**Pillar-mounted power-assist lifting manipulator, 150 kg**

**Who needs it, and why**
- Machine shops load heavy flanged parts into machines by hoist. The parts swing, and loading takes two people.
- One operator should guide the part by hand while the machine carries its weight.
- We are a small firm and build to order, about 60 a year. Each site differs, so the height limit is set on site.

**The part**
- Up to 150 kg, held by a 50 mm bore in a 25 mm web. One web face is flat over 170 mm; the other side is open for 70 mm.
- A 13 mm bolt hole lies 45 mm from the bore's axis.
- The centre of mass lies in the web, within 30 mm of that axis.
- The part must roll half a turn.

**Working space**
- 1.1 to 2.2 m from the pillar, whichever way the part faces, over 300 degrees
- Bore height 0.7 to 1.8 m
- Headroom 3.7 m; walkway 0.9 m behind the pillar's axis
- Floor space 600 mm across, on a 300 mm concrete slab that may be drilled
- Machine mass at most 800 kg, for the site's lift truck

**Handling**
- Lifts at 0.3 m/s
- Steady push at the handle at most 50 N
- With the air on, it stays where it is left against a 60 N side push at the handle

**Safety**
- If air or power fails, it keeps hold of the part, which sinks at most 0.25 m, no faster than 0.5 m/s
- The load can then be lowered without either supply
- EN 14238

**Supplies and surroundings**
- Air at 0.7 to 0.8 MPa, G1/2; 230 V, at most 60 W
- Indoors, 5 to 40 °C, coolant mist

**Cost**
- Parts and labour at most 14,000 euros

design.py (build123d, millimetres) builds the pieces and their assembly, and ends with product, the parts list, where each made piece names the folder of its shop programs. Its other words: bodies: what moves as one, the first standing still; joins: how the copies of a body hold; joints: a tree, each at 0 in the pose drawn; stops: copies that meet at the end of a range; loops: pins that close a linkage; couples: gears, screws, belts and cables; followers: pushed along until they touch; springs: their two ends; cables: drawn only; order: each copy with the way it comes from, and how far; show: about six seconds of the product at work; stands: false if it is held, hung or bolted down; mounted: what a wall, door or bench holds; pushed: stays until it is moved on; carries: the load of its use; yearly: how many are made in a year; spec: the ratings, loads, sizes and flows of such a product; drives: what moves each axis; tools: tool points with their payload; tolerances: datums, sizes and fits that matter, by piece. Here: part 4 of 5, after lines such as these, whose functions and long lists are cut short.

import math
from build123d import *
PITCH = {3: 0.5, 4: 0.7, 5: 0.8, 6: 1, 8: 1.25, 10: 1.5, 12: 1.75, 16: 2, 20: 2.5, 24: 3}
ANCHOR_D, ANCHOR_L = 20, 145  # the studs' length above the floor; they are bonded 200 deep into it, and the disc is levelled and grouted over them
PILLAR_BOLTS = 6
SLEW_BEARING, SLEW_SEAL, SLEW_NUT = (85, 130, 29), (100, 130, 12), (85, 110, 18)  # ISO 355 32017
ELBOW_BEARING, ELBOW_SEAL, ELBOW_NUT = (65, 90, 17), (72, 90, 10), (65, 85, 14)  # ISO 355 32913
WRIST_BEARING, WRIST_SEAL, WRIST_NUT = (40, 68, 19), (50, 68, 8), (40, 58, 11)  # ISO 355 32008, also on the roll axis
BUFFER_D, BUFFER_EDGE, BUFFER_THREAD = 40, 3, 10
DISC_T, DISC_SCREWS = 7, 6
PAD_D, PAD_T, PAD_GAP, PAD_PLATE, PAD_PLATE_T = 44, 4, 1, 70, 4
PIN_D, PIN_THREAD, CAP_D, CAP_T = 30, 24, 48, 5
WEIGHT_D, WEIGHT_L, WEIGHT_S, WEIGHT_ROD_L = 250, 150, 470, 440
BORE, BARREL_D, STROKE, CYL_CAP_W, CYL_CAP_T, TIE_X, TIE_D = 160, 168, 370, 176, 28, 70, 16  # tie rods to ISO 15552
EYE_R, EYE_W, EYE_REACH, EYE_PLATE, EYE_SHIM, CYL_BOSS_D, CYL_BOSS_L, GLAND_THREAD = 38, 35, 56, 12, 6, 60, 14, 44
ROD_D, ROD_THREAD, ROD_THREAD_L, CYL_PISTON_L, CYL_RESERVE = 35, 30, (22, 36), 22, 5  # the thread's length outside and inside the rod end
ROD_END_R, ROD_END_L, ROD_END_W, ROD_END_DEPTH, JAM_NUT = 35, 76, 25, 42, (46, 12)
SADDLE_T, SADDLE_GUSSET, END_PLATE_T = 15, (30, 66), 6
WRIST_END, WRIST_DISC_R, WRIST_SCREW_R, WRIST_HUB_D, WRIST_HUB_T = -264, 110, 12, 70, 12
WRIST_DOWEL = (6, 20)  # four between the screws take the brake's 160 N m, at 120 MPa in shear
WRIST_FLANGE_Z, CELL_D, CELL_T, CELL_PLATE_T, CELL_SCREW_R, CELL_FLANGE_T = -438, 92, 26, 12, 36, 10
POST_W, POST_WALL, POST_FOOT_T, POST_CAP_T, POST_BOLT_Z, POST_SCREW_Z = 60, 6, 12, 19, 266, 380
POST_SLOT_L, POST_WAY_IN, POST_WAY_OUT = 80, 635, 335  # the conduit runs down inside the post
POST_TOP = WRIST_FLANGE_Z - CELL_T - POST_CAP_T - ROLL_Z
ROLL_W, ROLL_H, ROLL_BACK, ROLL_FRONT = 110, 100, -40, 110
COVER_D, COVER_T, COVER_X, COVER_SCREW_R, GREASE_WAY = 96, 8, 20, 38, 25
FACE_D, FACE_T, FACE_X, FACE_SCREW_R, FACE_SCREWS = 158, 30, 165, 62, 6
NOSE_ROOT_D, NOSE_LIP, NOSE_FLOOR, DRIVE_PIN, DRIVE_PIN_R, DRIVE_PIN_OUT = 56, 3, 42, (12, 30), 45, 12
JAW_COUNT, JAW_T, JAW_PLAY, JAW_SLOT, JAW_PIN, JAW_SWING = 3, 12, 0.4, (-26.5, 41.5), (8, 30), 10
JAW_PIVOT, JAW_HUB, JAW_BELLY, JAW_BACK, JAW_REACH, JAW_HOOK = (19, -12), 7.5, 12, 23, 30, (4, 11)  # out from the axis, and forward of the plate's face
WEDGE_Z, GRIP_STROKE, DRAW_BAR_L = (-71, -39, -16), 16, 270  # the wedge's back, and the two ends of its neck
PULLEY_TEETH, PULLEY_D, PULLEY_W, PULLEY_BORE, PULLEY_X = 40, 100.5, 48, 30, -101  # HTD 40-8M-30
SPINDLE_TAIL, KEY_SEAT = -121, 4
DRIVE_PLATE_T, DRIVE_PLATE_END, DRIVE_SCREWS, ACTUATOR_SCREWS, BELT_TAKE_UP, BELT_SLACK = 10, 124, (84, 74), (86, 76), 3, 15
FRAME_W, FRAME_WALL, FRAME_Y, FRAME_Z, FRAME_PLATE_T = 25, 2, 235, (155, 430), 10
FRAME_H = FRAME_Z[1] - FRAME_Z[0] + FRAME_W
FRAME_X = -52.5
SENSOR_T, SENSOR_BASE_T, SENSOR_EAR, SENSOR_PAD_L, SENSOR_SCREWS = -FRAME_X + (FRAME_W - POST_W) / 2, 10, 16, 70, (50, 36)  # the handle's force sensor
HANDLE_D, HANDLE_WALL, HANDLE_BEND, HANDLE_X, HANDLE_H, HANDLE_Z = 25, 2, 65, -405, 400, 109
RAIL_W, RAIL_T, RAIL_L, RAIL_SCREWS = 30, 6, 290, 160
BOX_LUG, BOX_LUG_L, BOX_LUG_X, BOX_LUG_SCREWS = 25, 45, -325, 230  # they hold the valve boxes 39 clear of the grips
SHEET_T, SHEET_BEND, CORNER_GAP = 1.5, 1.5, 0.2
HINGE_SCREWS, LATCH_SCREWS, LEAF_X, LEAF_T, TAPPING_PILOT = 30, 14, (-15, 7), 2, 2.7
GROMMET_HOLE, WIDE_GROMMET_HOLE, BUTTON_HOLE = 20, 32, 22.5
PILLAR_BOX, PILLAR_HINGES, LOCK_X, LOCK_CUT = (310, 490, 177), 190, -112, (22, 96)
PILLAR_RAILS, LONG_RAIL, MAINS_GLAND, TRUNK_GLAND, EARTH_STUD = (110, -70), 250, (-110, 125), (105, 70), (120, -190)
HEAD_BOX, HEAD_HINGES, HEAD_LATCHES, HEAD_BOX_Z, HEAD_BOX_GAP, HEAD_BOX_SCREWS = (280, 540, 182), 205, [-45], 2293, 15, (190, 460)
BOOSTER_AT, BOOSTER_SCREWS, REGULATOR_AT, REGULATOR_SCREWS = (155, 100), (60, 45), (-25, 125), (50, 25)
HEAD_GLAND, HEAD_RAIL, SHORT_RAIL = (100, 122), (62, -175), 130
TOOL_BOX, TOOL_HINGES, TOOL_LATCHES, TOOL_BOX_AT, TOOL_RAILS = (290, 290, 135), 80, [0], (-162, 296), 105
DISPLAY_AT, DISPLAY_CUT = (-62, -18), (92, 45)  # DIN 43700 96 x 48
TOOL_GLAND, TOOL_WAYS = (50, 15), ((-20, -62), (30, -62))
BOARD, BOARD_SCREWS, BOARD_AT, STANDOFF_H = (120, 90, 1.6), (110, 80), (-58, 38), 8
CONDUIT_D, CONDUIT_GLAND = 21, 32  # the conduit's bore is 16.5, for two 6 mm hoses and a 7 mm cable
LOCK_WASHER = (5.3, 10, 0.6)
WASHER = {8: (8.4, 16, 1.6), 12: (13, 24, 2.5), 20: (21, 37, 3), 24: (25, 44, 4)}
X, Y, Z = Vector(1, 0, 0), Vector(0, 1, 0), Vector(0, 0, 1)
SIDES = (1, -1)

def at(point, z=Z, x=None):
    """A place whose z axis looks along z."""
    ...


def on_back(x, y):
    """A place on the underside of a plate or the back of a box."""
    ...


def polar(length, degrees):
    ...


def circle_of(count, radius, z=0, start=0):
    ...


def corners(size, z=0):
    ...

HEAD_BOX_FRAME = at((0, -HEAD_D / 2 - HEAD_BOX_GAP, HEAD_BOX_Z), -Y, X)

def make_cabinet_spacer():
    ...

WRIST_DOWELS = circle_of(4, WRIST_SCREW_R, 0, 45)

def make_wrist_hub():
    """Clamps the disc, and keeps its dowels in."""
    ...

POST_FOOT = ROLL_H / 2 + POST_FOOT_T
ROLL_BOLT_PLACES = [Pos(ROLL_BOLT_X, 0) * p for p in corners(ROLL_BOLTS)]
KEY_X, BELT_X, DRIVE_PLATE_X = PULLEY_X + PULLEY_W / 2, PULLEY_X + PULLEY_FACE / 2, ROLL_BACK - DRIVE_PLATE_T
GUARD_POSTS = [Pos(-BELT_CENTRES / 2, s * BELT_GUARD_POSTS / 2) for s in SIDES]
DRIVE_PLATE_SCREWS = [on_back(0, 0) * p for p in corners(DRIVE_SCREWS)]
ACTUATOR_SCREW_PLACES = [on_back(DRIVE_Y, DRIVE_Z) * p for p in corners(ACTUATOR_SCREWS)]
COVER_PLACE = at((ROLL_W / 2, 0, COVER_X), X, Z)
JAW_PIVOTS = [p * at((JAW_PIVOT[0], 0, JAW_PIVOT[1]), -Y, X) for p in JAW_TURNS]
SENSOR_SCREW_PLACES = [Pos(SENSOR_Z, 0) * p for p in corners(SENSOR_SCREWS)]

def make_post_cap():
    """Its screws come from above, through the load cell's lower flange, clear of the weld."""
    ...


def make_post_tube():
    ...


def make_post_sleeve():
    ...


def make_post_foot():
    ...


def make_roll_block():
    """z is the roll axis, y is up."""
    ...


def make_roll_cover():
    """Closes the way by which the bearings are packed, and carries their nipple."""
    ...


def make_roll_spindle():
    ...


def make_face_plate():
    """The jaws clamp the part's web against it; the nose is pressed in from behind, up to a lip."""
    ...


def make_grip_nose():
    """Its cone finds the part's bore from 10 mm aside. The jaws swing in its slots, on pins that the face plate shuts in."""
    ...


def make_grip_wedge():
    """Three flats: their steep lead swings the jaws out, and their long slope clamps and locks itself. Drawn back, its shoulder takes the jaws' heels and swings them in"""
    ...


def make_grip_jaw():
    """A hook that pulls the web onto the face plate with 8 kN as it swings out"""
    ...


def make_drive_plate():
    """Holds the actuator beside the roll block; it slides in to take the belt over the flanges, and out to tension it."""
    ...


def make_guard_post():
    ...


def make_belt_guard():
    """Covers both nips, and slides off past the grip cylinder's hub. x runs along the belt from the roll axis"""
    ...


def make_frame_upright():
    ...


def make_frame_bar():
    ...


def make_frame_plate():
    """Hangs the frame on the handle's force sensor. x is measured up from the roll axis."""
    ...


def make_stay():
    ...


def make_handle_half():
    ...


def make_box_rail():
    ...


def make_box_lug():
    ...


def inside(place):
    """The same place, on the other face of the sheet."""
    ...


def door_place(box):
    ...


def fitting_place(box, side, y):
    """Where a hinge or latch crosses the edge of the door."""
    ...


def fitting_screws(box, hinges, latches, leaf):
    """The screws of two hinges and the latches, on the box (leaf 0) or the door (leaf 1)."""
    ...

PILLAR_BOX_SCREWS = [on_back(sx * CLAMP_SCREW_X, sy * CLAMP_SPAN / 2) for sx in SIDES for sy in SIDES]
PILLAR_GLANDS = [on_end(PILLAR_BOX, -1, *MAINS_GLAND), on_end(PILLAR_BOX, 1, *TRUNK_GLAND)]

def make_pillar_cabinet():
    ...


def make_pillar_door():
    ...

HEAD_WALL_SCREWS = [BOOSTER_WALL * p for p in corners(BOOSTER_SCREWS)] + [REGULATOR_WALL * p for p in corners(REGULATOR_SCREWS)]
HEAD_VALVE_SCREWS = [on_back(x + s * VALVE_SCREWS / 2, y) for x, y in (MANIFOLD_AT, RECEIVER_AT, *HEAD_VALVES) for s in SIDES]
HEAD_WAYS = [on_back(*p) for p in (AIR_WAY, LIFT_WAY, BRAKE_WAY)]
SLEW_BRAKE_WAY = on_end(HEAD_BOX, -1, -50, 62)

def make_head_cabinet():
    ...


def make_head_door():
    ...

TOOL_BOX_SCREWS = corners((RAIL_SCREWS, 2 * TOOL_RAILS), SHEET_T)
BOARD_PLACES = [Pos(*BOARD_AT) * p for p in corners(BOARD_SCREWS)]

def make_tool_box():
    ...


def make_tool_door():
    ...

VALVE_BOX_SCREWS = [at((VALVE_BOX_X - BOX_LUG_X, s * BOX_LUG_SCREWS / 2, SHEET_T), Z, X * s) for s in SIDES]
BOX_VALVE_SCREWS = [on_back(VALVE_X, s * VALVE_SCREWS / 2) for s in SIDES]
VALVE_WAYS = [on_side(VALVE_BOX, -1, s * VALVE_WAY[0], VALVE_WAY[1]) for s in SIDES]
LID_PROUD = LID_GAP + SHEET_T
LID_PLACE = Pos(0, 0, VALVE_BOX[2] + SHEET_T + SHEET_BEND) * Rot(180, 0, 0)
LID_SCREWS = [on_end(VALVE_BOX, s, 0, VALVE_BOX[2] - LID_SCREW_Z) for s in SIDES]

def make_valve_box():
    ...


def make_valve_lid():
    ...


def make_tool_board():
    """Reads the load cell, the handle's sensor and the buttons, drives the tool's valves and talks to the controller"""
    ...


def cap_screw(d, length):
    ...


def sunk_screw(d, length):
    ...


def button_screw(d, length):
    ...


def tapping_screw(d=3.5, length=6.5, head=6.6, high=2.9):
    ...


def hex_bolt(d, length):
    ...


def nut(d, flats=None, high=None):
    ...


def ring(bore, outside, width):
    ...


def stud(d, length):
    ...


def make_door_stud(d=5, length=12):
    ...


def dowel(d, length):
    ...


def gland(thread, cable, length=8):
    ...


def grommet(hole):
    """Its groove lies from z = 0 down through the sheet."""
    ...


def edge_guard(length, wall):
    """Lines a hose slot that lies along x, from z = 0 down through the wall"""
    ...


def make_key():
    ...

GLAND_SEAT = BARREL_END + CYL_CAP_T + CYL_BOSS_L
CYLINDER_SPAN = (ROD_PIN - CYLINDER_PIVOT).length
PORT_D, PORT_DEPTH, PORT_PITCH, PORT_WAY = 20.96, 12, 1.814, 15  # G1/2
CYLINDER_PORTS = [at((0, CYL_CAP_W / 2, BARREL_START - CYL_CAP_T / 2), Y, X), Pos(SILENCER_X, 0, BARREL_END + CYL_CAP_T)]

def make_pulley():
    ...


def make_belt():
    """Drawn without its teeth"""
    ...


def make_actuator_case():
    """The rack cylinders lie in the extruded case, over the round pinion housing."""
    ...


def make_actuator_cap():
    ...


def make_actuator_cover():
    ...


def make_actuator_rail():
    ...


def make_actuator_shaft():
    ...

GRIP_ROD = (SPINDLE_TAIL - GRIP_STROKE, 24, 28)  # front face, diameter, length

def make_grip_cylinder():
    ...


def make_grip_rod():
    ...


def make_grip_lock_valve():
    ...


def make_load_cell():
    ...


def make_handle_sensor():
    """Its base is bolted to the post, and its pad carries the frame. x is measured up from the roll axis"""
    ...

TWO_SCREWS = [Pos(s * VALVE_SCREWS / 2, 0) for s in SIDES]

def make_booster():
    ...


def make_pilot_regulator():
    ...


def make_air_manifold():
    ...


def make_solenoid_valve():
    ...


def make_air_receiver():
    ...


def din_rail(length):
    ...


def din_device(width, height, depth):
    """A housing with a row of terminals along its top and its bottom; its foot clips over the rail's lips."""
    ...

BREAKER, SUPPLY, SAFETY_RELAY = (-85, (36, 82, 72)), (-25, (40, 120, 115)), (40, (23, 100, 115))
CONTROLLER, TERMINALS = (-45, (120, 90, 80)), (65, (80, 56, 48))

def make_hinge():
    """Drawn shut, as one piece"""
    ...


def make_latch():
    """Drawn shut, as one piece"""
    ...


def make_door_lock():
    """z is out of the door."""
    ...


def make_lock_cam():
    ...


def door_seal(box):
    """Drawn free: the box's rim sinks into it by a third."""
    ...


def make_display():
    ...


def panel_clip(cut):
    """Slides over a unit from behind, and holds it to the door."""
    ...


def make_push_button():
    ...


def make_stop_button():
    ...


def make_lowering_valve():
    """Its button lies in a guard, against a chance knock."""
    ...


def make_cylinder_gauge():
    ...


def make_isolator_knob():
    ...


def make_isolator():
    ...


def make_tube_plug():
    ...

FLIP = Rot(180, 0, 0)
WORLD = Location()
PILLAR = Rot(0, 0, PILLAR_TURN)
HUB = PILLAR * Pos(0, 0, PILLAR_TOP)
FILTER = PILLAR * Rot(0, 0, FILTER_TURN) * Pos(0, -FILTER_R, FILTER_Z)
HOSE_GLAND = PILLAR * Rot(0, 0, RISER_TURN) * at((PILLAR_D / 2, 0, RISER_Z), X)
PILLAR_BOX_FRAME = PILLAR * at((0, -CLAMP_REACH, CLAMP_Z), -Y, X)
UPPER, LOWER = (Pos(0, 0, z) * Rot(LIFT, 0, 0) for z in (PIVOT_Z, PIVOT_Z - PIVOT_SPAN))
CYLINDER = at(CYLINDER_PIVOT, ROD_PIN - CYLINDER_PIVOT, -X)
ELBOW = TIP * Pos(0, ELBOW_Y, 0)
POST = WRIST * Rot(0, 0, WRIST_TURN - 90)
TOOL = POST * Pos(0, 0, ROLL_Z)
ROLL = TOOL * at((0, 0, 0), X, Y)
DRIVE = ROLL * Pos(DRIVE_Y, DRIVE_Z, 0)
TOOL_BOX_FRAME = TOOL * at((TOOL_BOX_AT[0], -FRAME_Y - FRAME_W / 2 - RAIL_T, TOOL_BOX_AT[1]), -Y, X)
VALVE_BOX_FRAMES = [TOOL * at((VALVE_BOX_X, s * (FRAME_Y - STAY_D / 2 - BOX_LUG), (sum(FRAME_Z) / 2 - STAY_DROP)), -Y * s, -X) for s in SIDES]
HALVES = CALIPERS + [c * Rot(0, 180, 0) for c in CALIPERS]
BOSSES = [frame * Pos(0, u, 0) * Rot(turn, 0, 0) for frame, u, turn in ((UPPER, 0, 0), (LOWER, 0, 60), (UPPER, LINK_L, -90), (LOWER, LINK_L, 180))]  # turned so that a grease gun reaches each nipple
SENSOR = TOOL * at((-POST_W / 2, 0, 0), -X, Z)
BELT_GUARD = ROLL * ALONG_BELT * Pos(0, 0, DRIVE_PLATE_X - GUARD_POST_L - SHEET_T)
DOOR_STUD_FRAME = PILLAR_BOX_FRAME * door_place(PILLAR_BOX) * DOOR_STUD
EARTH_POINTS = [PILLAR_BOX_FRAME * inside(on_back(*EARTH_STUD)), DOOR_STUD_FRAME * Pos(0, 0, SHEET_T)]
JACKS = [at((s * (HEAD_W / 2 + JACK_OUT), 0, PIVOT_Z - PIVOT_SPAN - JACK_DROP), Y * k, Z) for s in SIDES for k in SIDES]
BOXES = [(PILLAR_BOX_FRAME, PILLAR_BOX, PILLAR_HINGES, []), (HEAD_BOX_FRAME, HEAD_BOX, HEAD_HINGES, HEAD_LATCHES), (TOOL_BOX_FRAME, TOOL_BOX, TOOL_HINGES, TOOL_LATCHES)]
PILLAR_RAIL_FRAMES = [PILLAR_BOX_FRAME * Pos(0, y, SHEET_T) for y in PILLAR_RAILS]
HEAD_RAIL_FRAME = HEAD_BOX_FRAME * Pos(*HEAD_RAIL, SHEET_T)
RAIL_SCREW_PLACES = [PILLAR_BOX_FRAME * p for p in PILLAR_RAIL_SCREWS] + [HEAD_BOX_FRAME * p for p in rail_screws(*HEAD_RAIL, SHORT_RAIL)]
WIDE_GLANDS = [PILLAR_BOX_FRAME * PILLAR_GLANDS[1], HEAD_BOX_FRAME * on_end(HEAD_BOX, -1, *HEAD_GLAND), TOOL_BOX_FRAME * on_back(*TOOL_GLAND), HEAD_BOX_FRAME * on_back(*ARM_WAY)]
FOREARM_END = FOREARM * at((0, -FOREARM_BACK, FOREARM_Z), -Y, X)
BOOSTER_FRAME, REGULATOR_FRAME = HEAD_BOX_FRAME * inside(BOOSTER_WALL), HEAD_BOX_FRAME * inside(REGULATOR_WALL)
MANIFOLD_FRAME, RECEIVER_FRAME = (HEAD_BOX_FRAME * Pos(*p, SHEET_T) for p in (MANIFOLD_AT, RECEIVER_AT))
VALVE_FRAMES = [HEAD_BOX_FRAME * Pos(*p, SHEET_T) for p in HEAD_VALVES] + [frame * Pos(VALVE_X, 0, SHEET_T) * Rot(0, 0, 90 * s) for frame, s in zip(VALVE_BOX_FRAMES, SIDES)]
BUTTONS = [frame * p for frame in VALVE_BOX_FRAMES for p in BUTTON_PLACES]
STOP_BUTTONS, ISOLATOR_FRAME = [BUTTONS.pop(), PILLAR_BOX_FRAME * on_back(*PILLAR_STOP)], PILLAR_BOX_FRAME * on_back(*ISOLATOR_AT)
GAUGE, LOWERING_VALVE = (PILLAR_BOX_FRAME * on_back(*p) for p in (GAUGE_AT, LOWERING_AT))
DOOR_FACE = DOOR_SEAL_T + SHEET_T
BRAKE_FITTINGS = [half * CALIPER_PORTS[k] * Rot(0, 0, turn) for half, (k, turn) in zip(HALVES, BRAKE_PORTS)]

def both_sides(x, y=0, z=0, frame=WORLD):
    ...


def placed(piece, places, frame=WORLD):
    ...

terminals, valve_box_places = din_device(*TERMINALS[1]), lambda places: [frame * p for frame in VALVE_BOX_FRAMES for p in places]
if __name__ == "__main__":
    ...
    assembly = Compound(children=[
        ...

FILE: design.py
        *placed(dowel(*WRIST_DOWEL), WRIST_DOWELS, POST * Pos(0, 0, WRIST_END + DISC_T - WRIST_DOWEL[1])),  # Wrist dowel
        POST * Pos(0, 0, WRIST_END + DISC_T) * make_wrist_hub(),  # Wrist hub-1
        *placed(cap_screw(6, 30), circle_of(4, WRIST_SCREW_R, WRIST_END + DISC_T + WRIST_HUB_T), POST),  # Wrist screw
        POST * Pos(0, 0, WRIST_FLANGE_Z - CELL_T) * make_load_cell(),  # Load cell-1
        *placed(cap_screw(8, 25), circle_of(4, CELL_SCREW_R, WRIST_FLANGE_Z + CELL_PLATE_T, 45), POST),  # Cell screw
        *placed(cap_screw(8, 20), circle_of(4, CELL_SCREW_R, POST_TOP + POST_CAP_T + CELL_FLANGE_T), TOOL),  # Post screw

        TOOL * Pos(0, 0, POST_TOP) * make_post_cap(),  # Post cap-1
        TOOL * make_post_tube(),  # Post tube-1
        TOOL * at((-POST_W / 2, 0, POST_BOLT_Z), X) * make_post_sleeve(),  # Post sleeve-1
        *placed(edge_guard(POST_SLOT_L, POST_WALL), [at((-POST_W / 2, 0, POST_WAY_IN), -X, Z), at((0, -POST_W / 2, POST_WAY_OUT), -Y, Z)], TOOL),  # Post edge guard
        TOOL * Pos(0, 0, ROLL_H / 2) * make_post_foot(),  # Post foot-1
        *placed(cap_screw(10, 30), [p * Pos(0, 0, POST_FOOT) for p in ROLL_BOLT_PLACES], TOOL),  # Block screw
        ROLL * make_roll_block(),  # Roll block-1
        ROLL * COVER_PLACE * make_roll_cover(),  # Roll cover-1
        *placed(button_screw(6, 16), circle_of(4, COVER_SCREW_R, COVER_T), ROLL * COVER_PLACE),  # Cover screw
        ROLL * make_roll_spindle(),  # Roll spindle-1
        ROLL * make_face_plate(),  # Face plate-1
        *placed(sunk_screw(8, 40), circle_of(FACE_SCREWS, FACE_SCREW_R, FACE_X), ROLL),  # Face screw
        ROLL * Pos(0, DRIVE_PIN_R, FACE_X + DRIVE_PIN_OUT - DRIVE_PIN[1]) * dowel(*DRIVE_PIN),  # Drive pin-1
        ROLL * make_grip_nose(),  # Grip nose-1
        *placed(make_grip_jaw(), [p * Rot(0, 0, JAW_SWING) * Pos(-Vector(JAW_PIVOT)) for p in JAW_PIVOTS], ROLL),  # Grip jaw
        *placed(dowel(*JAW_PIN), [p * Pos(0, 0, -JAW_PIN[1] / 2) for p in JAW_PIVOTS], ROLL),  # Jaw pin
        ROLL * Pos(0, 0, FACE_X) * make_grip_wedge(),  # Grip wedge-1
        ROLL * Pos(0, 0, GRIP_ROD[0] - 18 + DRAW_BAR_L) * stud(12, DRAW_BAR_L),  # Draw bar-1
        ROLL * Pos(0, 0, FACE_X + WEDGE_Z[0]) * FLIP * nut(12, high=6),  # Draw bar nut-1
        ROLL * make_grip_cylinder(),  # Grip cylinder-1
        ROLL * make_grip_rod(),  # Grip piston rod-1
        ROLL * make_grip_lock_valve(),  # Grip lock valve-1
        ROLL * at((0, PULLEY_BORE / 2 - KEY_SEAT, KEY_X), Y, Z) * make_key(),  # Key-1
        *placed(make_pulley(), [ROLL * Pos(0, 0, PULLEY_X), DRIVE * Pos(0, 0, PULLEY_X)]),  # Pulley
        ROLL * Pos(0, 0, BELT_X) * make_belt(),  # Belt-1
        ROLL * Pos(0, 0, DRIVE_PLATE_X) * make_drive_plate(),  # Drive plate-1
        *placed(sunk_screw(6, 20), DRIVE_PLATE_SCREWS, ROLL * Pos(0, 0, DRIVE_PLATE_X)),  # Drive screw
        DRIVE * Pos(0, 0, ROLL_BACK) * make_actuator_case(),  # Actuator case-1
        DRIVE * Pos(0, 0, ROLL_BACK) * make_actuator_cap(),  # Actuator cap-1
        DRIVE * Pos(0, 0, ROLL_BACK) * make_actuator_cover(),  # Actuator cover-1
        DRIVE * Pos(0, 0, ROLL_BACK) * make_actuator_rail(),  # Actuator rail-1
        DRIVE * Pos(0, 0, ROLL_BACK) * make_actuator_shaft(),  # Actuator shaft-1
        *placed(ring(*WASHER[8]), ACTUATOR_SCREW_PLACES, ROLL * Pos(0, 0, DRIVE_PLATE_X)),  # Actuator washer
        *placed(button_screw(8, 25), ACTUATOR_SCREW_PLACES, ROLL * Pos(0, 0, DRIVE_PLATE_X - WASHER[8][2])),  # Actuator screw
        *placed(make_guard_post(), GUARD_POSTS, BELT_GUARD * Pos(0, 0, SHEET_T)),  # Guard post
        BELT_GUARD * make_belt_guard(),  # Belt guard-1
        *placed(cap_screw(6, 75), [p * FLIP for p in GUARD_POSTS], BELT_GUARD),  # Guard screw

        *placed(make_frame_upright(), [Pos(FRAME_X, s * FRAME_Y, sum(FRAME_Z) / 2) for s in SIDES], TOOL),  # Frame upright
        *placed(make_tube_plug(), [at((FRAME_X, s * FRAME_Y, (sum(FRAME_Z) + k * FRAME_H) / 2), Z * k, X) for k in SIDES for s in SIDES], TOOL),  # Tube plug
        *placed(make_frame_bar(), [at((FRAME_X, 0, z), Y, X) for z in FRAME_Z], TOOL),  # Frame bar
        SENSOR * make_handle_sensor(),  # Handle sensor-1
        SENSOR * Pos(0, 0, SENSOR_T) * make_frame_plate(),  # Frame plate-1
        *placed(cap_screw(8, 25), SENSOR_SCREW_PLACES, SENSOR * Pos(0, 0, SENSOR_T + FRAME_PLATE_T)),  # Sensor screw
        SENSOR * Pos(POST_BOLT_Z, 0, SENSOR_BASE_T) * hex_bolt(12, 90),  # Frame bolt-1
        SENSOR * Pos(POST_SCREW_Z, 0, SENSOR_BASE_T) * cap_screw(6, 16),  # Frame screw-1
        *placed(make_stay(), [at((FRAME_X - FRAME_W / 2, s * FRAME_Y, z), Y, -X) for s in SIDES for z in FRAME_Z], TOOL),  # Stay
        *placed(make_handle_half(), both_sides(0, 0, HANDLE_Z, TOOL * Pos(HANDLE_X, 0, 0))),  # Handle half
        *placed(make_box_rail(), [Pos(0, s * TOOL_RAILS, -RAIL_T) for s in SIDES], TOOL_BOX_FRAME),  # Box rail
        *placed(make_box_lug(), valve_box_places([p * Pos(0, 0, -SHEET_T - BOX_LUG / 2) for p in VALVE_BOX_SCREWS])),  # Box lug
        *placed(button_screw(6, 8), [*[TOOL_BOX_FRAME * p for p in TOOL_BOX_SCREWS], *valve_box_places(VALVE_BOX_SCREWS)]),  # Box screw

        PILLAR_BOX_FRAME * make_pillar_cabinet(),  # Pillar cabinet-1
        PILLAR_BOX_FRAME * door_place(PILLAR_BOX) * make_pillar_door(),  # Pillar door-1
        PILLAR_BOX_FRAME * door_seal(PILLAR_BOX),  # Pillar door seal-1
        PILLAR_BOX_FRAME * Pos(LOCK_X, 0, PILLAR_BOX[2] + DOOR_FACE) * make_door_lock(),  # Door lock-1
        PILLAR_BOX_FRAME * Pos(LOCK_X, 0, PILLAR_BOX[2] + DOOR_FACE) * panel_clip(LOCK_CUT),  # Lock clip-1
        PILLAR_BOX_FRAME * Pos(LOCK_X, 0, 0) * make_lock_cam(),  # Lock cam-1
        *placed(button_screw(8, 16), [inside(p) for p in PILLAR_BOX_SCREWS], PILLAR_BOX_FRAME),  # Pillar cabinet screw
        HEAD_BOX_FRAME * make_head_cabinet(),  # Head cabinet-1
        HEAD_BOX_FRAME * door_place(HEAD_BOX) * make_head_door(),  # Head door-1
        HEAD_BOX_FRAME * door_seal(HEAD_BOX),  # Head door seal-1
        *placed(make_cabinet_spacer(), corners(HEAD_BOX_SCREWS, -HEAD_BOX_GAP), HEAD_BOX_FRAME),  # Cabinet spacer
        *placed(button_screw(8, 25), corners(HEAD_BOX_SCREWS, SHEET_T), HEAD_BOX_FRAME),  # Head cabinet screw
        TOOL_BOX_FRAME * make_tool_box(),  # Tool box-1
        TOOL_BOX_FRAME * door_place(TOOL_BOX) * make_tool_door(),  # Tool door-1
        TOOL_BOX_FRAME * door_seal(TOOL_BOX),  # Tool door seal-1
        *placed(make_valve_box(), VALVE_BOX_FRAMES),  # Valve box
        *placed(make_valve_lid(), valve_box_places([LID_PLACE])),  # Valve lid
        *placed(make_hinge(), [frame * fitting_place(box, 1, s * hinges) for frame, box, hinges, _ in BOXES for s in SIDES]),  # Hinge
        *placed(make_latch(), [frame * fitting_place(box, -1, y) for frame, box, _, latches in BOXES for y in latches]),  # Latch
        *placed(tapping_screw(), [*[frame * p * Pos(0, 0, LEAF_T) for frame, *fittings in BOXES for leaf in (0, 1) for p in fitting_screws(*fittings, leaf)],
                                  *valve_box_places([p * Pos(0, 0, LID_PROUD) for p in LID_SCREWS])]),  # Tapping screw
        PILLAR_BOX_FRAME * PILLAR_GLANDS[0] * gland(20, 9),  # Mains gland-1
        PILLAR_BOX_FRAME * inside(PILLAR_GLANDS[0]) * nut(20, 24, 5),  # Mains gland nut-1
        *placed(gland(CONDUIT_GLAND, CONDUIT_D), [*WIDE_GLANDS, FOREARM_END * Pos(0, 0, END_PLATE_T)]),  # Conduit gland
        *placed(nut(CONDUIT_GLAND, 38, 5), [inside(p) for p in WIDE_GLANDS]),  # Conduit gland nut
        *placed(grommet(WIDE_GROMMET_HOLE), [*[HEAD_BOX_FRAME * p for p in HEAD_WAYS], *[TOOL_BOX_FRAME * on_back(*p) for p in TOOL_WAYS], *valve_box_places(VALVE_WAYS)]),  # Grommet
        HEAD_BOX_FRAME * SLEW_BRAKE_WAY * grommet(GROMMET_HOLE),  # Small grommet-1

        *placed(din_rail(LONG_RAIL), PILLAR_RAIL_FRAMES),  # Long rail
        HEAD_RAIL_FRAME * din_rail(SHORT_RAIL),  # Short rail-1
        *placed(button_screw(5, 10), [*RAIL_SCREW_PLACES, *[HEAD_BOX_FRAME * p for p in HEAD_WALL_SCREWS]]),  # Button screw M5
        PILLAR_BOX_FRAME * on_back(*EARTH_STUD) * button_screw(5, 16),  # Earth stud-1
        DOOR_STUD_FRAME * make_door_stud(),  # Door stud-1
        *placed(ring(*LOCK_WASHER), EARTH_POINTS),  # Lock washer
        *placed(nut(5), [*[inside(p) * Pos(0, 0, 1) for p in RAIL_SCREW_PLACES], *[p * Pos(0, 0, LOCK_WASHER[2]) for p in EARTH_POINTS]]),  # Nut M5
        PILLAR_RAIL_FRAMES[0] * Pos(BREAKER[0], 0) * din_device(*BREAKER[1]),  # Circuit breaker-1
        PILLAR_RAIL_FRAMES[0] * Pos(SUPPLY[0], 0) * din_device(*SUPPLY[1]),  # Power supply-1
        PILLAR_RAIL_FRAMES[0] * Pos(SAFETY_RELAY[0], 0) * din_device(*SAFETY_RELAY[1]),  # Safety relay-1
        PILLAR_RAIL_FRAMES[1] * Pos(CONTROLLER[0], 0) * din_device(*CONTROLLER[1]),  # Controller-1
        *placed(terminals, [PILLAR_RAIL_FRAMES[1] * Pos(TERMINALS[0], 0), HEAD_RAIL_FRAME]),  # Terminal row
        BOOSTER_FRAME * make_booster(),  # Volume booster-1
        REGULATOR_FRAME * make_pilot_regulator(),  # Pilot regulator-1
        MANIFOLD_FRAME * make_air_manifold(),  # Air manifold-1
        RECEIVER_FRAME * make_air_receiver(),  # Air receiver-1
        VALVE_FRAMES[1] * make_solenoid_valve(),  # Brake valve-1
        *placed(make_solenoid_valve(), [VALVE_FRAMES[0], *VALVE_FRAMES[2:]]),  # Solenoid valve
        *placed(button_screw(4, 10), [*[HEAD_BOX_FRAME * p for p in HEAD_VALVE_SCREWS], *valve_box_places(BOX_VALVE_SCREWS)]),  # Valve screw
        TOOL_BOX_FRAME * Pos(*DISPLAY_AT, TOOL_BOX[2] + DOOR_FACE) * make_display(),  # Weight display-1
        TOOL_BOX_FRAME * Pos(*DISPLAY_AT, TOOL_BOX[2] + DOOR_FACE) * panel_clip(DISPLAY_CUT),  # Display clip-1
        TOOL_BOX_FRAME * Pos(*BOARD_AT, STANDOFF_H) * make_tool_board(),  # Tool board-1
        *placed(ring(3, 4.2, STANDOFF_H), BOARD_PLACES, TOOL_BOX_FRAME),  # Standoff
        *placed(cap_screw(3, 6), [p * Pos(0, 0, STANDOFF_H + BOARD[2]) for p in BOARD_PLACES], TOOL_BOX_FRAME),  # Board screw
        *placed(make_push_button(), BUTTONS),  # Push button
        *placed(make_stop_button(), STOP_BUTTONS),  # Stop button
        ISOLATOR_FRAME * make_isolator_knob(),  # Isolator knob-1
        inside(ISOLATOR_FRAME) * make_isolator(),  # Isolator-1
        GAUGE * make_cylinder_gauge(),  # Cylinder gauge-1
        LOWERING_VALVE * make_lowering_valve(),  # Lowering valve-1
        *placed(nut(22, 27, 5), [inside(p) for p in (*BUTTONS, *STOP_BUTTONS, GAUGE, LOWERING_VALVE)]),  # Button nut
    ])


# ---------------------------------------------------------------- Pieces

BLUE, BEIGE, ZINC, BRIGHT, ALLOY, BLACK = "#2fb0e4 paint", "#dcd9c6 paint", "zinc steel", "stainless steel", "aluminium", "black plastic"
S235, S355, C45, CRMO = "mild steel S235", "structural steel S355", "steel C45", "alloy steel 42CrMo4"
DC01, INOX, DISC_STEEL, AL6061 = "steel DC01", "stainless steel 304", "stainless steel 420", "aluminium 6061-T6"

MADE = {
    (S235, BLUE): ["Base disc", "Foot flange", "Crown flange", "Foot gusset", "Crown gusset", "Clamp cap", "Clamp saddle", "Filter pad", "Small gusset", "Head back", "Jack block",
                   "Bracket shim", "Tail seat", "Tail rib", "Lifting lug", "Counterweight", "Saddle gusset", "Forearm spine", "Forearm end", "Post cap", "Post foot", "Drive plate",
                   "Rear lug", "Sensor pad", "Roll cover"],
    (S355, BLUE): ["Pillar tube", "Link tube", "Root boss", "Tip boss", "Rod bracket", "Tail front", "Tail rear", "Right cheek", "Left cheek", "Elbow block", "Forearm tube", "Forearm saddle",
                   "Wrist housing", "Post tube", "Roll block", "Head frame", "Head floor", "Hose collar", "Tail sleeve", "Post sleeve", "Stop peg"],
    (C45, ZINC): ["Slew housing", "Level plate", "Pivot flange", "Pin cap", "Stop post", "Face plate", "Grip nose", "Wrist hub"],
    (C45, "chrome"): ["Brake piston"],
    (S355, ZINC): ["Slew carrier", "Elbow carrier", "Wrist strap", "Stop dog", "Stop lever"],
    (S235, ZINC): ["Rod spacer", "Cabinet spacer", "Guard post", "Pad plate"],
    (CRMO, ZINC): ["Slew spindle", "Elbow spindle", "Wrist spindle", "Roll spindle", "Stop cap", "Stop finger"],
    (CRMO, "steel"): ["Grip wedge", "Grip jaw"],
    ("spring steel", ZINC): ["Pad spring"],
    ("bearing steel 100Cr6", "steel"): ["Root pin", "Head pin", "Tip pin", "Rod pin"],
    (DISC_STEEL, BRIGHT): ["Slew disc", "Elbow disc", "Wrist disc"],
    (INOX, BRIGHT): ["Frame upright", "Frame bar", "Frame plate", "Stay", "Handle half", "Box rail", "Box lug"],
    (AL6061, ALLOY): ["Caliper body", "Caliper jaw"],
    (AL6061, BLUE): ["Bracket brace"],
    (DC01, BEIGE): ["Pillar cabinet", "Pillar door", "Tool box", "Tool door"],
    (DC01, BLUE): ["Head cabinet", "Head door", "Valve box", "Valve lid", "Belt guard"],
    ("PA12", BLACK): ["Collar bush"],
    ("FR4", "green plastic"): ["Tool board"],
}

# Screws that carry the arm, its load or a stop are of grade 10.9. All that have no lock nut go in with thread locker, and so do the draw bar and the grip cylinder.
STANDARD = {
    "Anchor stud": f"ROD M20x{ANCHOR_L}", "Foot washer": "ISO7089 M20", "Anchor nut": "ISO4032 M20", "Wrist dowel": "ISO2338 6x20",
    "Filter screw": "ISO4762 M6x16", "Clamp screw": "ISO4762 M12x120", "Hub screw": "ISO4762 M12x45", "Disc screw": "ISO10642 M6x16", "Caliper screw": "ISO4762 M8x70", "Stop screw": "ISO4762 M10x45", "Carrier screw": "ISO4762 M8x16",
    "Strap screw": "ISO7380 M5x10", "Floor screw": "ISO4762 M12x50", "Jack screw": "ISO4017 M12x55", "Nut M12": "ISO4032 M12", "Flange screw": "ISO4762 M6x30", "Pin bolt": "ISO4017 M12x25",
    "Tail bolt": "ISO4017 M12x40", "Weight rod": f"ROD M24x{WEIGHT_ROD_L}", "Weight washer": "ISO7089 M24", "Weight nut": "ISO7040 M24",
    "Saddle screw": "ISO4762 M12x40", "Lock nut M12": "ISO7040 M12", "Wrist screw": "ISO4762 M6x30", "Cell screw": "ISO4762 M8x25", "Block screw": "ISO4762 M10x30",
    "Face screw": "ISO10642 M8x40", "Draw bar": f"ROD M12x{DRAW_BAR_L}", "Draw bar nut": "ISO4035 M12", "Drive screw": "ISO10642 M6x20", "Frame bolt": "ISO4017 M12x90", "Frame screw": "ISO4762 M6x16", "Box screw": "ISO7380 M6x8",
    "Pillar cabinet screw": "ISO7380 M8x16", "Head cabinet screw": "ISO7380 M8x25", "Tapping screw": "TAPPING 3.5x6.5", "Button screw M5": "ISO7380 M5x10", "Earth stud": "ISO7380 M5x16",
    "Nut M5": "ISO4032 M5", "Valve screw": "ISO7380 M4x10", "Standoff": f"STANDOFF M3x{STANDOFF_H}", "Board screw": "ISO4762 M3x6", "Piston ring": "ORING 58x2.5",
    "Actuator washer": "ISO7089 M8", "Actuator screw": "ISO7380 M8x25", "Guard screw": "ISO4762 M6x75", "Door stud": "STUD M5x12", "Jaw screw": "ISO7380 M8x16",
    "Post screw": "ISO4762 M8x20", "Sensor screw": "ISO4762 M8x25", "Tilt screw": "ISO4762 M5x16", "Caliper dowel": "ISO2338 6x20", "Stop dowel": "ISO2338 12x40", "Drive pin": "ISO2338 12x30",
}
PAINTED_OVER = {"Sunk screw M8": "ISO10642 M8x25", "Cheek screw": "ISO10642 M12x25", "Cheek dowel": "ISO2338 16x30", "Buffer screw": "ISO10642 M8x20", "Cover screw": "ISO7380 M6x16"}


def point(frame, *xyz):
    return [round(v, 3) for v in (frame * Pos(*xyz or (0, 0, 0))).position]


def heading(frame, way=Z):
    return [round(v, 6) for v in (frame * Pos(way)).position - frame.position]


def thread(male, d, start, end, pitch=None, place=WORLD):
    return {"male": male, "d": d, "pitch": pitch or PITCH[d], "from": point(place, 0, 0, start), "to": point(place, 0, 0, end)}


def tapped(d, depth, places, pitch=None):
    return [thread(False, d, 0, -depth, pitch, p) for p in places]


def bought(name, finish, material, grams, *threads):
    return {"bought": name, "finish": finish, "material": material, "grams": grams, **({"threads": list(threads)} if threads else {})}


LIFT_CYLINDER = f"low-friction tie-rod air cylinder {BORE} x {STROKE} with end cushions, spherical rear eye and 12 kN rod lock against extending, spring-shut and air-released, G1/2, 1 MPa"
ROD_END = "spherical rod end M30 x 2, bore 30, steel on PTFE"
GRIP_CYLINDER = f"air chuck cylinder 100 x {GRIP_STROKE} with lock valves and end switch"
ACTUATOR = "twin-rack rotary air actuator with throttles, lock valves and end stops, bore 63, 180 degrees"
FILTER_UNIT, LOCK = "filter-regulator G1/2 with gauge, shut-off and coupling", "flush cabinet lock with cam and clip"
DISPLAY, MAIN_SWITCH = "panel display 96 x 48, 24 V 2 W, RS-485, with clip", "two-pole main switch 230 V 16 A, lockable, for a 22 mm hole"
UNITS = {
    "Filter regulator": bought(FILTER_UNIT, ALLOY, "aluminium", 650),
    "Filter knob": bought(FILTER_UNIT, BLACK, "ABS", 60),
    "Slew bearing cup": bought("taper roller bearing 32017", "steel", "steel", 420),
    "Slew bearing cone": bought("taper roller bearing 32017", "steel", "steel", 930),
    "Elbow bearing cup": bought("taper roller bearing 32913", "steel", "steel", 110),
    "Elbow bearing cone": bought("taper roller bearing 32913", "steel", "steel", 210),
    "Wrist bearing cup": bought("taper roller bearing 32008", "steel", "steel", 90),
    "Wrist bearing cone": bought("taper roller bearing 32008", "steel", "steel", 180),
    "Slew seal": bought("shaft seal 100 x 130 x 12", "black rubber", "rubber NBR", 60),
    "Elbow seal": bought("shaft seal 72 x 90 x 10", "black rubber", "rubber NBR", 22),
    "Wrist seal": bought("shaft seal 50 x 68 x 8", "black rubber", "rubber NBR", 15),
    "Slew locknut": bought("self-locking slotted nut KMK 17", "steel", "steel", 450, thread(False, SLEW_NUT[0], 0, SLEW_NUT[2], 2)),
    "Elbow locknut": bought("self-locking slotted nut KMK 13", "steel", "steel", 230, thread(False, ELBOW_NUT[0], 0, ELBOW_NUT[2], 2)),
    "Wrist locknut": bought("self-locking slotted nut KMK 8", "steel", "steel", 100, thread(False, WRIST_NUT[0], 0, WRIST_NUT[2], 1.5)),
    "Needle bearing": bought("needle roller bearing NK 30/30", "steel", "steel", 110),
    "Needle seal": bought("sealing ring G 30 x 40 x 4", "black rubber", "rubber NBR", 3),
    "Root needle bearing": bought("needle roller bearing NK 40/30", "steel", "steel", 125),
    "Root needle seal": bought("sealing ring G 40 x 50 x 4", "black rubber", "rubber NBR", 5),
    "Root thrust washer": bought("PTFE-bronze thrust washer 42 x 66 x 1.5", "bronze", "bronze", 22),
    "Bearing shield": bought("Nilos sealing ring for 32008", ZINC, "steel", 10),
    "Thrust washer": bought("PTFE-bronze thrust washer 32 x 54 x 1.5", "bronze", "bronze", 16),
    "Lever buffer": bought("polyurethane buffer 40 x 45, 80 Shore A, steel ends, M8", "black rubber", "TPU", 95, *tapped(8, BUFFER_THREAD, [WORLD])),
    "Dog buffer": bought("polyurethane buffer 40 x 50, 90 Shore A, steel base, M8 stud", "black rubber", "TPU", 95, thread(True, 8, 0, -BUFFER_THREAD)),
    "Peg sleeve": bought("polyurethane tube 30 x 14, 22 long, 90 Shore A", "black rubber", "TPU", 14),
    "Port plug": bought("screw plug M5 with sealing ring", ZINC, "brass", 2, thread(True, 5, 0, -4)),
    "Grease nipple": bought("grease nipple DIN 71412 M6", ZINC, "steel", 3, thread(True, 6, 0, -6)),
    "Pad screw": bought("short-thread shoulder screw 6 x 25, M5 x 4", "blackened steel", "steel", 9, thread(True, 5, 0, -PAD_PLATE_T)),
    "Brake pad": bought("friction lining 44 x 4", "dark grey plastic", "bakelite", 12),
    "Brake fitting": bought("push-in elbow M5 for 6 mm tube", BLACK, "brass", 6, thread(True, 5, 0, -5)),
    "Cylinder eye": bought(LIFT_CYLINDER, "#c9b83a paint", "ductile iron", 3450, *tapped(TIE_D, EYE_PLATE, corners((2 * TIE_X, 2 * TIE_X), EYE_REACH + EYE_PLATE), 2)),
    "Cylinder shim": bought(LIFT_CYLINDER, ALLOY, "aluminium", 480),
    "Cylinder rear cap": bought(LIFT_CYLINDER, "black paint", "aluminium", 2250, *tapped(PORT_D, PORT_DEPTH + 3, CYLINDER_PORTS[:1], PORT_PITCH)),
    "Cylinder barrel": bought(LIFT_CYLINDER, "#d4d4d2 paint", "aluminium", 2200),
    "Cylinder front cap": bought(LIFT_CYLINDER, "black paint", "aluminium", 2250, *tapped(PORT_D, PORT_DEPTH + 3, CYLINDER_PORTS[1:], PORT_PITCH),
                                 thread(False, GLAND_THREAD, GLAND_SEAT, GLAND_SEAT - CYL_BOSS_L - 4, 1.5)),
    "Cylinder gland": bought(LIFT_CYLINDER, "black paint", "aluminium", 50, thread(True, GLAND_THREAD, GLAND_SEAT, GLAND_SEAT - CYL_BOSS_L, 1.5)),
    "Rod lock": bought(LIFT_CYLINDER, "black paint", "aluminium", 3500),
    "Cylinder tie rod": bought(LIFT_CYLINDER, ZINC, "steel", 820, thread(True, TIE_D, EYE_REACH + 2 * EYE_PLATE, EYE_REACH, 2)),
    "Cylinder rod": bought(LIFT_CYLINDER, "chrome", "steel", 7200, thread(True, ROD_THREAD, CYLINDER_SPAN - ROD_END_L - ROD_THREAD_L[0], CYLINDER_SPAN - ROD_END_L + ROD_THREAD_L[1], 2)),
    "Jam nut": bought("piston rod nut M30 x 2", ZINC, "steel", 105, thread(False, ROD_THREAD, 0, JAM_NUT[1], 2)),
    "Cylinder eye ball": bought(LIFT_CYLINDER, "steel", "steel", 280),
    "Rod end": bought(ROD_END, ZINC, "steel", 720, thread(False, ROD_THREAD, -ROD_END_L, ROD_END_DEPTH - ROD_END_L, 2)),
    "Rod end ball": bought(ROD_END, "steel", "steel", 280),
    "Blocking valve": bought("double blocking valve G1/2, two air-piloted spring-shut seats in series, with exhaust throttle and 1 mm gauge tapping", BLACK, "brass", 340, thread(True, PORT_D, 0, -PORT_DEPTH, PORT_PITCH)),
    "Silencer": bought("exhaust throttle with silencer G1/2", "light grey plastic", "PA6", 55, thread(True, PORT_D, 0, -PORT_DEPTH, PORT_PITCH)),
    "Tilt sensor": bought("inclinometer, 45 degrees each way, 24 V 1 W, 0 to 10 V", BLACK, "PA6", 70),
    "Load cell": bought("flange load cell 500 kg, moment compensated, 2 mV/V", BRIGHT, "stainless steel", 1100, *tapped(8, 15, circle_of(4, CELL_SCREW_R, CELL_T, 45))),
    "Handle sensor": bought("shear force sensor 1 kN, moment compensated to 150 N m, 2 mV/V", ALLOY, "aluminium", 480, *tapped(8, 18, [Pos(0, 0, SENSOR_T) * p for p in SENSOR_SCREW_PLACES])),
    "Jaw pin": bought("hardened dowel pin ISO 8734 8 x 30", "steel", "steel", 12),
    "Grip cylinder": bought(GRIP_CYLINDER, "#1c8db8 paint", "aluminium", 1700, thread(False, PULLEY_BORE, PULLEY_X, SPINDLE_TAIL - 2, 1.5)),
    "Grip piston rod": bought(GRIP_CYLINDER, "steel", "steel", 110, thread(False, 12, GRIP_ROD[0], GRIP_ROD[0] - 22)),
    "Grip lock valve": bought(GRIP_CYLINDER, "black paint", "aluminium", 500),
    "Key": bought("parallel key DIN 6885 A 8 x 7 x 36", "steel", "steel", 15),
    "Pulley": bought("flanged timing pulley HTD 40-8M-30, bore 30 with keyway", ALLOY, "aluminium", 820),
    "Belt": bought("timing belt HTD 720-8M-30", "black rubber", "rubber", 120),
    "Actuator case": bought(ACTUATOR, "#b5b2aa paint", "aluminium", 5800, *tapped(8, 18, [on_back(0, 0) * p for p in corners(ACTUATOR_SCREWS)])),
    "Actuator cap": bought(ACTUATOR, "#b5b2aa paint", "aluminium", 1100),
    "Actuator cover": bought(ACTUATOR, ALLOY, "aluminium", 520),
    "Actuator rail": bought(ACTUATOR, "dark grey paint", "aluminium", 80),
    "Actuator shaft": bought(ACTUATOR, "steel", "steel", 950, *tapped(12, PIN_THREAD, [Pos(0, 0, PULLEY_X - ROLL_BACK) * FLIP])),
    "Tube plug": bought("tube plug 25 x 25", "grey plastic", "LDPE", 3),
    "Pillar door seal": bought("foam door seal 8 x 4.5, 1.6 m", "black rubber", "foam", 10),
    "Head door seal": bought("foam door seal 8 x 4.5, 1.7 m", "black rubber", "foam", 11),
    "Tool door seal": bought("foam door seal 8 x 4.5, 1.2 m", "black rubber", "foam", 8),
    "Door lock": bought(LOCK, "chrome", "zinc", 140),
    "Lock clip": bought(LOCK, ZINC, "steel", 25),
    "Lock cam": bought(LOCK, ZINC, "steel", 25),
    "Hinge": bought("cabinet hinge 52 mm", "dark grey paint", "steel", 45),
    "Latch": bought("draw latch 60 mm", BRIGHT, "stainless steel", 35),
    "Mains gland": bought("cable gland M20 x 1.5", BLACK, "PA6", 9, thread(True, 20, 0, -8, 1.5)),
    "Hose gland": bought("cable gland M20 x 1.5 for 10 to 14 mm", BLACK, "PA6", 9, thread(True, 20, 0, -8, 1.5)),
    "Mains gland nut": bought("gland nut M20 x 1.5", BLACK, "PA6", 2, thread(False, 20, 0, 5, 1.5)),
    "Conduit gland": bought("conduit gland M32 x 1.5", BLACK, "PA6", 22, thread(True, CONDUIT_GLAND, 0, -8, 1.5)),
    "Conduit gland nut": bought("gland nut M32 x 1.5", BLACK, "PA6", 4, thread(False, CONDUIT_GLAND, 0, 5, 1.5)),
    "Grommet": bought("open grommet for a 32 mm hole", "black rubber", "rubber", 3),
    "Small grommet": bought("open grommet for a 20 mm hole", "black rubber", "rubber", 2),
    "Forearm edge guard": bought("oval grommet 90 x 32 for a 5 mm wall", "black rubber", "rubber", 3),
    "Post edge guard": bought("oval grommet 80 x 32 for a 6 mm wall", "black rubber", "rubber", 2),
    "Lock washer": bought("toothed lock washer DIN 6798 M5", ZINC, "steel", 0.3),
    "Long rail": bought("top-hat rail 35 x 7.5, 250 long", ZINC, "steel", 85),
    "Short rail": bought("top-hat rail 35 x 7.5, 130 long", ZINC, "steel", 45),
    "Circuit breaker": bought("two-pole circuit breaker 230 V C4, rail clip", "white plastic", "PA6", 210),
    "Power supply": bought("power supply 230 V to 24 V 5 A, rail clip", ALLOY, "aluminium", 600),
    "Safety relay": bought("two-channel safety relay 24 V 3 A, rail clip", "yellow plastic", "PA6", 190),
    "Controller": bought("programmable controller 24 V 5 W with analogue channels, RS-485 and watchdog contact, rail clip", "dark grey plastic", "ABS", 420),
    "Terminal row": bought("row of terminal blocks 2.5 mm2 24 A, rail clip", "grey plastic", "PA6", 130),
    "Volume booster": bought("high-relief volume booster G1/2", ALLOY, "aluminium", 900, *tapped(5, 10, [p * FLIP for p in corners(BOOSTER_SCREWS)])),
    "Pilot regulator": bought("electro-pneumatic regulator 0 to 0.9 MPa with pressure sensor, 24 V 3 W, 0 to 10 V", "light grey plastic", "aluminium", 400, *tapped(5, 10, [p * FLIP for p in corners(REGULATOR_SCREWS)])),
    "Air manifold": bought("air manifold with pressure switch 24 V", ALLOY, "aluminium", 480, *tapped(4, 10, [p * FLIP for p in TWO_SCREWS])),
    "Air receiver": bought("air receiver 0.8 l, 1 MPa, with non-return valve and dump cock", ALLOY, "aluminium", 520, *tapped(4, 10, [p * FLIP for p in TWO_SCREWS])),
    **{name: bought(f"twin 3/2 solenoid valve, both normally {rest}, 24 V 3 W", "light grey plastic", "aluminium", 220, *tapped(4, 10, [p * FLIP for p in TWO_SCREWS]))
       for name, rest in (("Solenoid valve", "closed"), ("Brake valve", "open"))},
    "Weight display": bought(DISPLAY, BLACK, "ABS", 180),
    "Display clip": bought(DISPLAY, BLACK, "ABS", 5),
    "Push button": bought("push button 22 mm 24 V, two make contacts", "dark grey plastic", "PA6", 35, thread(True, 22, 0, -12, 1.5)),
    "Stop button": bought("emergency stop button 22 mm, two break contacts", "#a01c18 plastic", "PA6", 50, thread(True, 22, 0, -12, 1.5)),
    "Cylinder gauge": bought("pressure gauge 40 mm, 1 MPa, with transmitter 24 V 4 to 20 mA, for a 22 mm hole", BRIGHT, "stainless steel", 110, thread(True, 22, 0, -12, 1.5)),
    "Lowering valve": bought("push-button air valve 2/2, spring-shut, with guard and silencer, for a 22 mm hole", BLACK, "PA6", 45, thread(True, 22, 0, -12, 1.5)),
    "Button nut": bought("button nut M22 x 1.5", BLACK, "PA6", 2, thread(False, 22, 0, 5, 1.5)),
    "Isolator knob": bought(MAIN_SWITCH, "#a01c18 plastic", "PA6", 30, thread(True, 22, 0, -12, 1.5)),
    "Isolator": bought(MAIN_SWITCH, "grey plastic", "PA6", 110, *tapped(22, 14, [FLIP], 1.5)),
}

# ---------------------------------------------------------------- Order of assembly

PISTONS = [f"{level} {axis} piston" for level in ("upper", "lower") for axis in ("slew", "elbow", "wrist")]
BRAKED = 2 * ["head", "elbow", "forearm"]  # what carries each piston's caliper
JAWS = [f"jaw {k + 1}" for k in range(JAW_COUNT)]
BODIES = {name: [] for name in ("pillar", "head", "upper link", "lower link", "cylinder", "cylinder rod", "elbow", "forearm", "tool", "roll spindle", "actuator shaft", "draw bar", *JAWS, *PISTONS)}
JOINS = []  # welds are MAG fillets on steel, and TIG on the stainless frame; the collars are welded through the wall, and the sleeves are dressed flush


def each(piece, first, last=None):
    return [f"{piece}-{k}" for k in range(first, (last or first) + 1)]


def way_in(way, travel):
    """One straight move, or with no travel a list of moves."""
    if not way:
        return {}
    return {"from": list(way), "travel": travel} if travel else {"path": [list(move) for move in way]}


def put(body, names, way, travel=80, join=None, moving=(), **words):
    """One step. join: how the new copies are joined, and to what. moving: body and copy of each moving part of a unit, in turn."""
    names = [names] if isinstance(names, str) else names
    BODIES[body] += names
    JOINS.extend([name, other, join[0]] for name in names for other in (join or ())[1:])
    for carrier_body, name in zip(moving[::2], moving[1::2]):
        BODIES[carrier_body].append(name)
    return [{"put": [*names, *moving[1::2]], **way_in(way, travel), **words}]


def group(name, way, travel, *steps):
    """Built on the bench, then put in as one."""
    return [{"group": name, "steps": sum(steps, [])}, {"put": [f"@{name}"], **way_in(way, travel)}]


def sideways(body, piece, first, count=1, travel=80, frame=WORLD, join=None):
    """count copies from the right, then as many from the left."""
    return sum((put(body, each(piece, first + k * count, first + (k + 1) * count - 1), heading(frame, X * s), travel, join) for k, s in enumerate(SIDES)), [])


def bearings(piece, first, housing, spindle, frame):
    """Two opposed bearings. The cups are pressed into housing, a body and a copy; the spindle slides through the cones, and its locknut clamps them."""
    return sum((put(housing[0], f"{piece} cup-{first + k}", heading(frame, Z * s), 60, ("press", housing[1]), (spindle, f"{piece} cone-{first + k}")) for k, s in enumerate((-1, 1))), [])


def pinned(body, name, number, screws=None):
    return put(body, name, X, 330) + sideways(body, "Pin cap", 2 * number - 1) + sideways(body, *screws or ("Pin bolt", 2 * number - 1))


def link(body, k):
    return (put(body, f"Link tube-{k}", None) + put(body, f"Root boss-{k}", heading(UPPER, -Y), join=("weld", f"Link tube-{k}"))
            + put(body, f"Tip boss-{k}", heading(UPPER, Y), join=("weld", f"Link tube-{k}"))
            + put(body, each("Hose collar", 2 * k - 1, 2 * k), heading(UPPER, -Z), 30, ("weld", f"Link tube-{k}")))


def needles(body, k):
    """What goes into a link once it is welded, bored and painted."""
    steps = []
    for n, eye, pieces in ((k, f"Root boss-{k}", ("Root needle bearing", "Root needle seal", "Root thrust washer")), (k + 2, f"Tip boss-{k}", ("Needle bearing", "Needle seal", "Thrust washer"))):
        for piece, join in zip(pieces, ("press", "press", "glue")):
            steps += sideways(body, piece, 2 * k - 1, join=(join, eye))
        steps += put(body, f"Grease nipple-{n + 4}", heading(BOSSES[n - 1]), 30)
    return steps + sum((put(body, f"Collar bush-{n}", heading(UPPER, -Z), 30, ("glue", f"Hose collar-{n}")) for n in (2 * k - 1, 2 * k)), [])


def caliper(body, k, *mount):
    """Two halves, each with its piston and return springs; mount: the steps that add its carrier."""
    def half(name, n):
        frame, piston, port = HALVES[n - 1], PISTONS[n - 1], Vector(heading(BRAKE_FITTINGS[n - 1]))
        return (put(body, name, None) + put(body, f"Brake fitting-{n}", port) + put(body, f"Port plug-{n}", -port)
                + group(piston, heading(frame, -Z), 60, put(piston, f"Brake piston-{n}", None), put(piston, f"Piston ring-{n}", heading(frame), 30),
                        put(piston, f"Pad plate-{n}", heading(frame, -Z), join=("glue", f"Brake piston-{n}")), put(piston, f"Brake pad-{n}", heading(frame, -Z), join=("glue", f"Pad plate-{n}")))
                + put(body, each("Pad spring", 2 * n - 1, 2 * n), heading(frame), 40) + put(piston, each("Pad screw", 2 * n - 1, 2 * n), heading(frame), 50))

    return (half(f"Caliper jaw-{k}", k + 3) + put(body, each("Caliper dowel", 2 * k - 1, 2 * k), Z, 50, ("press", f"Caliper jaw-{k}"))
            + group(f"caliper body {k}", Z, 60, half(f"Caliper body-{k}", k)) + sum(mount, []) + put(body, each("Caliper screw", 2 * k - 1, 2 * k), Z, 90))


def hung_door(body, frame, hinge, screw, latch=None):
    """Two hinges and a latch across the shut door; screw is the number of the first of their screws. The door swings on them, but is listed with its box"""
    right, left, count = heading(frame, X), heading(frame, -X), 6 if latch else 4
    steps = put(body, each("Hinge", hinge, hinge + 1), right) + put(body, each("Tapping screw", screw, screw + 3) + each("Tapping screw", screw + count, screw + count + 3), right)
    if latch:
        steps += put(body, f"Latch-{latch}", left) + put(body, each("Tapping screw", screw + 4, screw + 5) + each("Tapping screw", screw + 10, screw + 11), left)
    return steps


def valve_box(k):
    frame, box = VALVE_BOX_FRAMES[k - 1], f"Valve box-{k}"
    into, rear = heading(frame), heading(frame, X)
    buttons, nuts = (each("Push button", 1, 3), each("Button nut", 1, 3)) if k == 1 else ([*each("Push button", 4, 5), "Stop button-1"], each("Button nut", 4, 6))
    return (group(f"valve box {k}", into, 60, put("tool", box, None), put("tool", each("Grommet", 2 * k + 4, 2 * k + 5), heading(frame, -X), join=("snap", box)),
                  put("tool", buttons, rear), put("tool", nuts, heading(frame, -X), 40),
                  put("tool", f"Solenoid valve-{k + 1}", into, 130), put("tool", each("Valve screw", 2 * k + 7, 2 * k + 8), heading(frame, -Z)))
            + put("tool", each("Box screw", 2 * k + 3, 2 * k + 4), into, 130) + put("tool", f"Valve lid-{k}", into, 40)
            + put("tool", f"Tapping screw-{2 * k + 31}", heading(frame, Y), 30) + put("tool", f"Tapping screw-{2 * k + 32}", heading(frame, -Y), 30))


FORWARD, BACK, LEFT, RIGHT = (heading(TOOL, way) for way in (X, -X, Y, -Y))
OUT, ALONG = heading(PILLAR_BOX_FRAME), heading(PILLAR, X)
ORDER = sum([
    put("pillar", "Base disc-1", None), put("pillar", each("Anchor stud", 1, 6), Z, 100),
    group("pillar", Z, 100,
          put("pillar", "Foot flange-1", None),
          put("pillar", "Pillar tube-1", Z, join=("weld", "Foot flange-1")),
          put("pillar", "Crown flange-1", Z, join=("weld", "Pillar tube-1")),
          *[put("pillar", f"{name} gusset-{k + 1}", heading(PILLAR, polar(1, 60 * k)), 120, ("weld", "Pillar tube-1", f"{name} flange-1")) for name in ("Foot", "Crown") for k in range(PILLAR_BOLTS)],
          put("pillar", "Filter pad-1", heading(FILTER, -Y), join=("weld", "Pillar tube-1"))),
    *[put("pillar", f"{name}-{k + 1}", [Z * 55, Vector(heading(PILLAR, polar(1, 60 * k + 30))) * 100], None) for name in ("Foot washer", "Anchor nut") for k in range(PILLAR_BOLTS)],
    put("pillar", "Hose gland-1", heading(HOSE_GLAND)), put("pillar", ["Filter regulator-1", "Filter knob-1"], heading(FILTER, -Y)), put("pillar", each("Filter screw", 1, 2), heading(FILTER, -Y), 100),

    group("slew hub", Z, 100,
          put("pillar", "Slew housing-1", None),
          bearings("Slew bearing", 1, ("pillar", "Slew housing-1"), "head", HUB),
          put("pillar", "Slew seal-1", Z, join=("press", "Slew housing-1")), put("pillar", "Grease nipple-1", heading(HUB, -X)),
          put("pillar", "Stop post-1", ALONG), put("pillar", each("Stop screw", 1, 2), ALONG), put("pillar", "Slew disc-1", Z), put("pillar", each("Disc screw", 1, 6), Z),
          put("head", "Slew spindle-1", Z, 250), put("head", "Slew locknut-1", -Z)),
    put("pillar", each("Hub screw", 1, 6), Z, 260),
    group("head", Z, 100,
          put("head", "Head frame-1", None), put("head", "Head floor-1", -Z, join=("weld", "Head frame-1")), put("head", "Head back-1", -Y, join=("weld", "Head frame-1", "Head floor-1")),
          sideways("head", "Jack block", 1, 2, join=("weld", "Head frame-1"))),
    put("head", each("Floor screw", 1, 8), Z, 650),
    group("stop dog", Z, 660, put("head", "Stop dog-1", None), put("head", "Dog buffer-1", Y), put("head", "Dog buffer-2", -Y)),  # it swings under a knock, but is listed with the head
    group("slew brake", -Y, 120, caliper("head", 1, put("head", "Slew carrier-1", Z))),
    put("head", each("Carrier screw", 1, 2), -Y, 150),

    group("lift cylinder", heading(CYLINDER), 200,
          put("cylinder", ["Cylinder barrel-1", "Cylinder eye-1", "Cylinder shim-1", "Cylinder rear cap-1", "Cylinder front cap-1", "Cylinder gland-1", "Rod lock-1", *each("Cylinder tie rod", 1, 4)], None,
              moving=("cylinder rod", "Cylinder rod-1", "head", "Cylinder eye ball-1")),
          put("cylinder rod", "Jam nut-1", heading(CYLINDER)), put("cylinder rod", "Rod end-1", heading(CYLINDER), moving=("upper link", "Rod end ball-1")),
          put("cylinder", "Blocking valve-1", heading(CYLINDER, Y)), put("cylinder", "Silencer-1", heading(CYLINDER))),
    sideways("head", "Pivot flange", 1), sideways("head", "Flange screw", 1, 4), pinned("head", "Head pin-1", 3),
    group("lower link", Z, 400, link("lower link", 2), needles("lower link", 2)),
    group("upper link", Z, 550, link("upper link", 1),
          sideways("upper link", "Bracket shim", 1, join=("weld", "Link tube-1")),
          put("upper link", "Rod bracket-1", X, join=("weld", "Bracket shim-1")), put("upper link", "Rod bracket-2", -X, join=("weld", "Bracket shim-2")),
          put("upper link", ["Tail seat-1", "Sensor pad-1"], heading(UPPER), join=("weld", "Link tube-1")), sideways("upper link", "Small gusset", 1, 2, join=("weld", "Link tube-1", "Tail seat-1")),
          needles("upper link", 1), put("upper link", "Tilt sensor-1", heading(UPPER)), put("upper link", each("Tilt screw", 1, 2), heading(UPPER))),
    sideways("head", "Level plate", 1), pinned("head", "Root pin-1", 1), pinned("head", "Root pin-2", 2),  # plates and lower pin are set by the jack screws, but are listed with the head
    *[group(f"jack screw {k + 1}", heading(place), 80, put("head", f"Jack screw-{k + 1}", None), put("head", f"Nut M12-{k + 1}", heading(place, -Z))) for k, place in enumerate(JACKS)],
    put("upper link", "Bracket brace-1", heading(UPPER, Y), 100), sideways("upper link", "Sunk screw M8", 1, 4),
    *[put("upper link", f"Rod spacer-{k}", X * s, join=("press", f"Rod bracket-{k}")) for k, s in enumerate(SIDES, 1)], pinned("upper link", "Rod pin-1", 6, ("Rod pin screw", 1)),

    group("elbow block", Y, 120,
          put("elbow", "Elbow block-1", None),
          bearings("Elbow bearing", 1, ("elbow", "Elbow block-1"), "forearm", ELBOW),
          put("elbow", "Elbow seal-1", -Z, join=("press", "Elbow block-1")), put("elbow", "Grease nipple-2", -Y),
          put("elbow", "Right cheek-1", X), put("elbow", "Left cheek-1", -X), sideways("elbow", "Cheek dowel", 1, 2, join=("press", "Elbow block-1")), sideways("elbow", "Cheek screw", 1, 4),
          put("elbow", each("Lever buffer", 1, 2), -Y), sideways("elbow", "Buffer screw", 1)),
    pinned("elbow", "Tip pin-1", 4), pinned("elbow", "Tip pin-2", 5),
    group("tail", heading(UPPER), 100,
          put("upper link", "Tail front-1", None), put("upper link", "Tail rear-1", heading(UPPER, -Y), join=("weld", "Tail front-1")),
          put("upper link", "Tail sleeve-1", X, join=("weld", "Tail rear-1")), put("upper link", "Rear lug-1", Z, join=("weld", "Tail rear-1")),
          put("upper link", "Lifting lug-1", heading(UPPER), join=("weld", "Tail front-1", "Tail rear-1")),
          put("upper link", each("Tail rib", 1, 2), heading(UPPER, -Z), join=("weld", "Tail front-1", "Tail rear-1")),
          put("upper link", "Tail seat-2", heading(UPPER, -Z), join=("weld", *each("Tail rib", 1, 2)))),
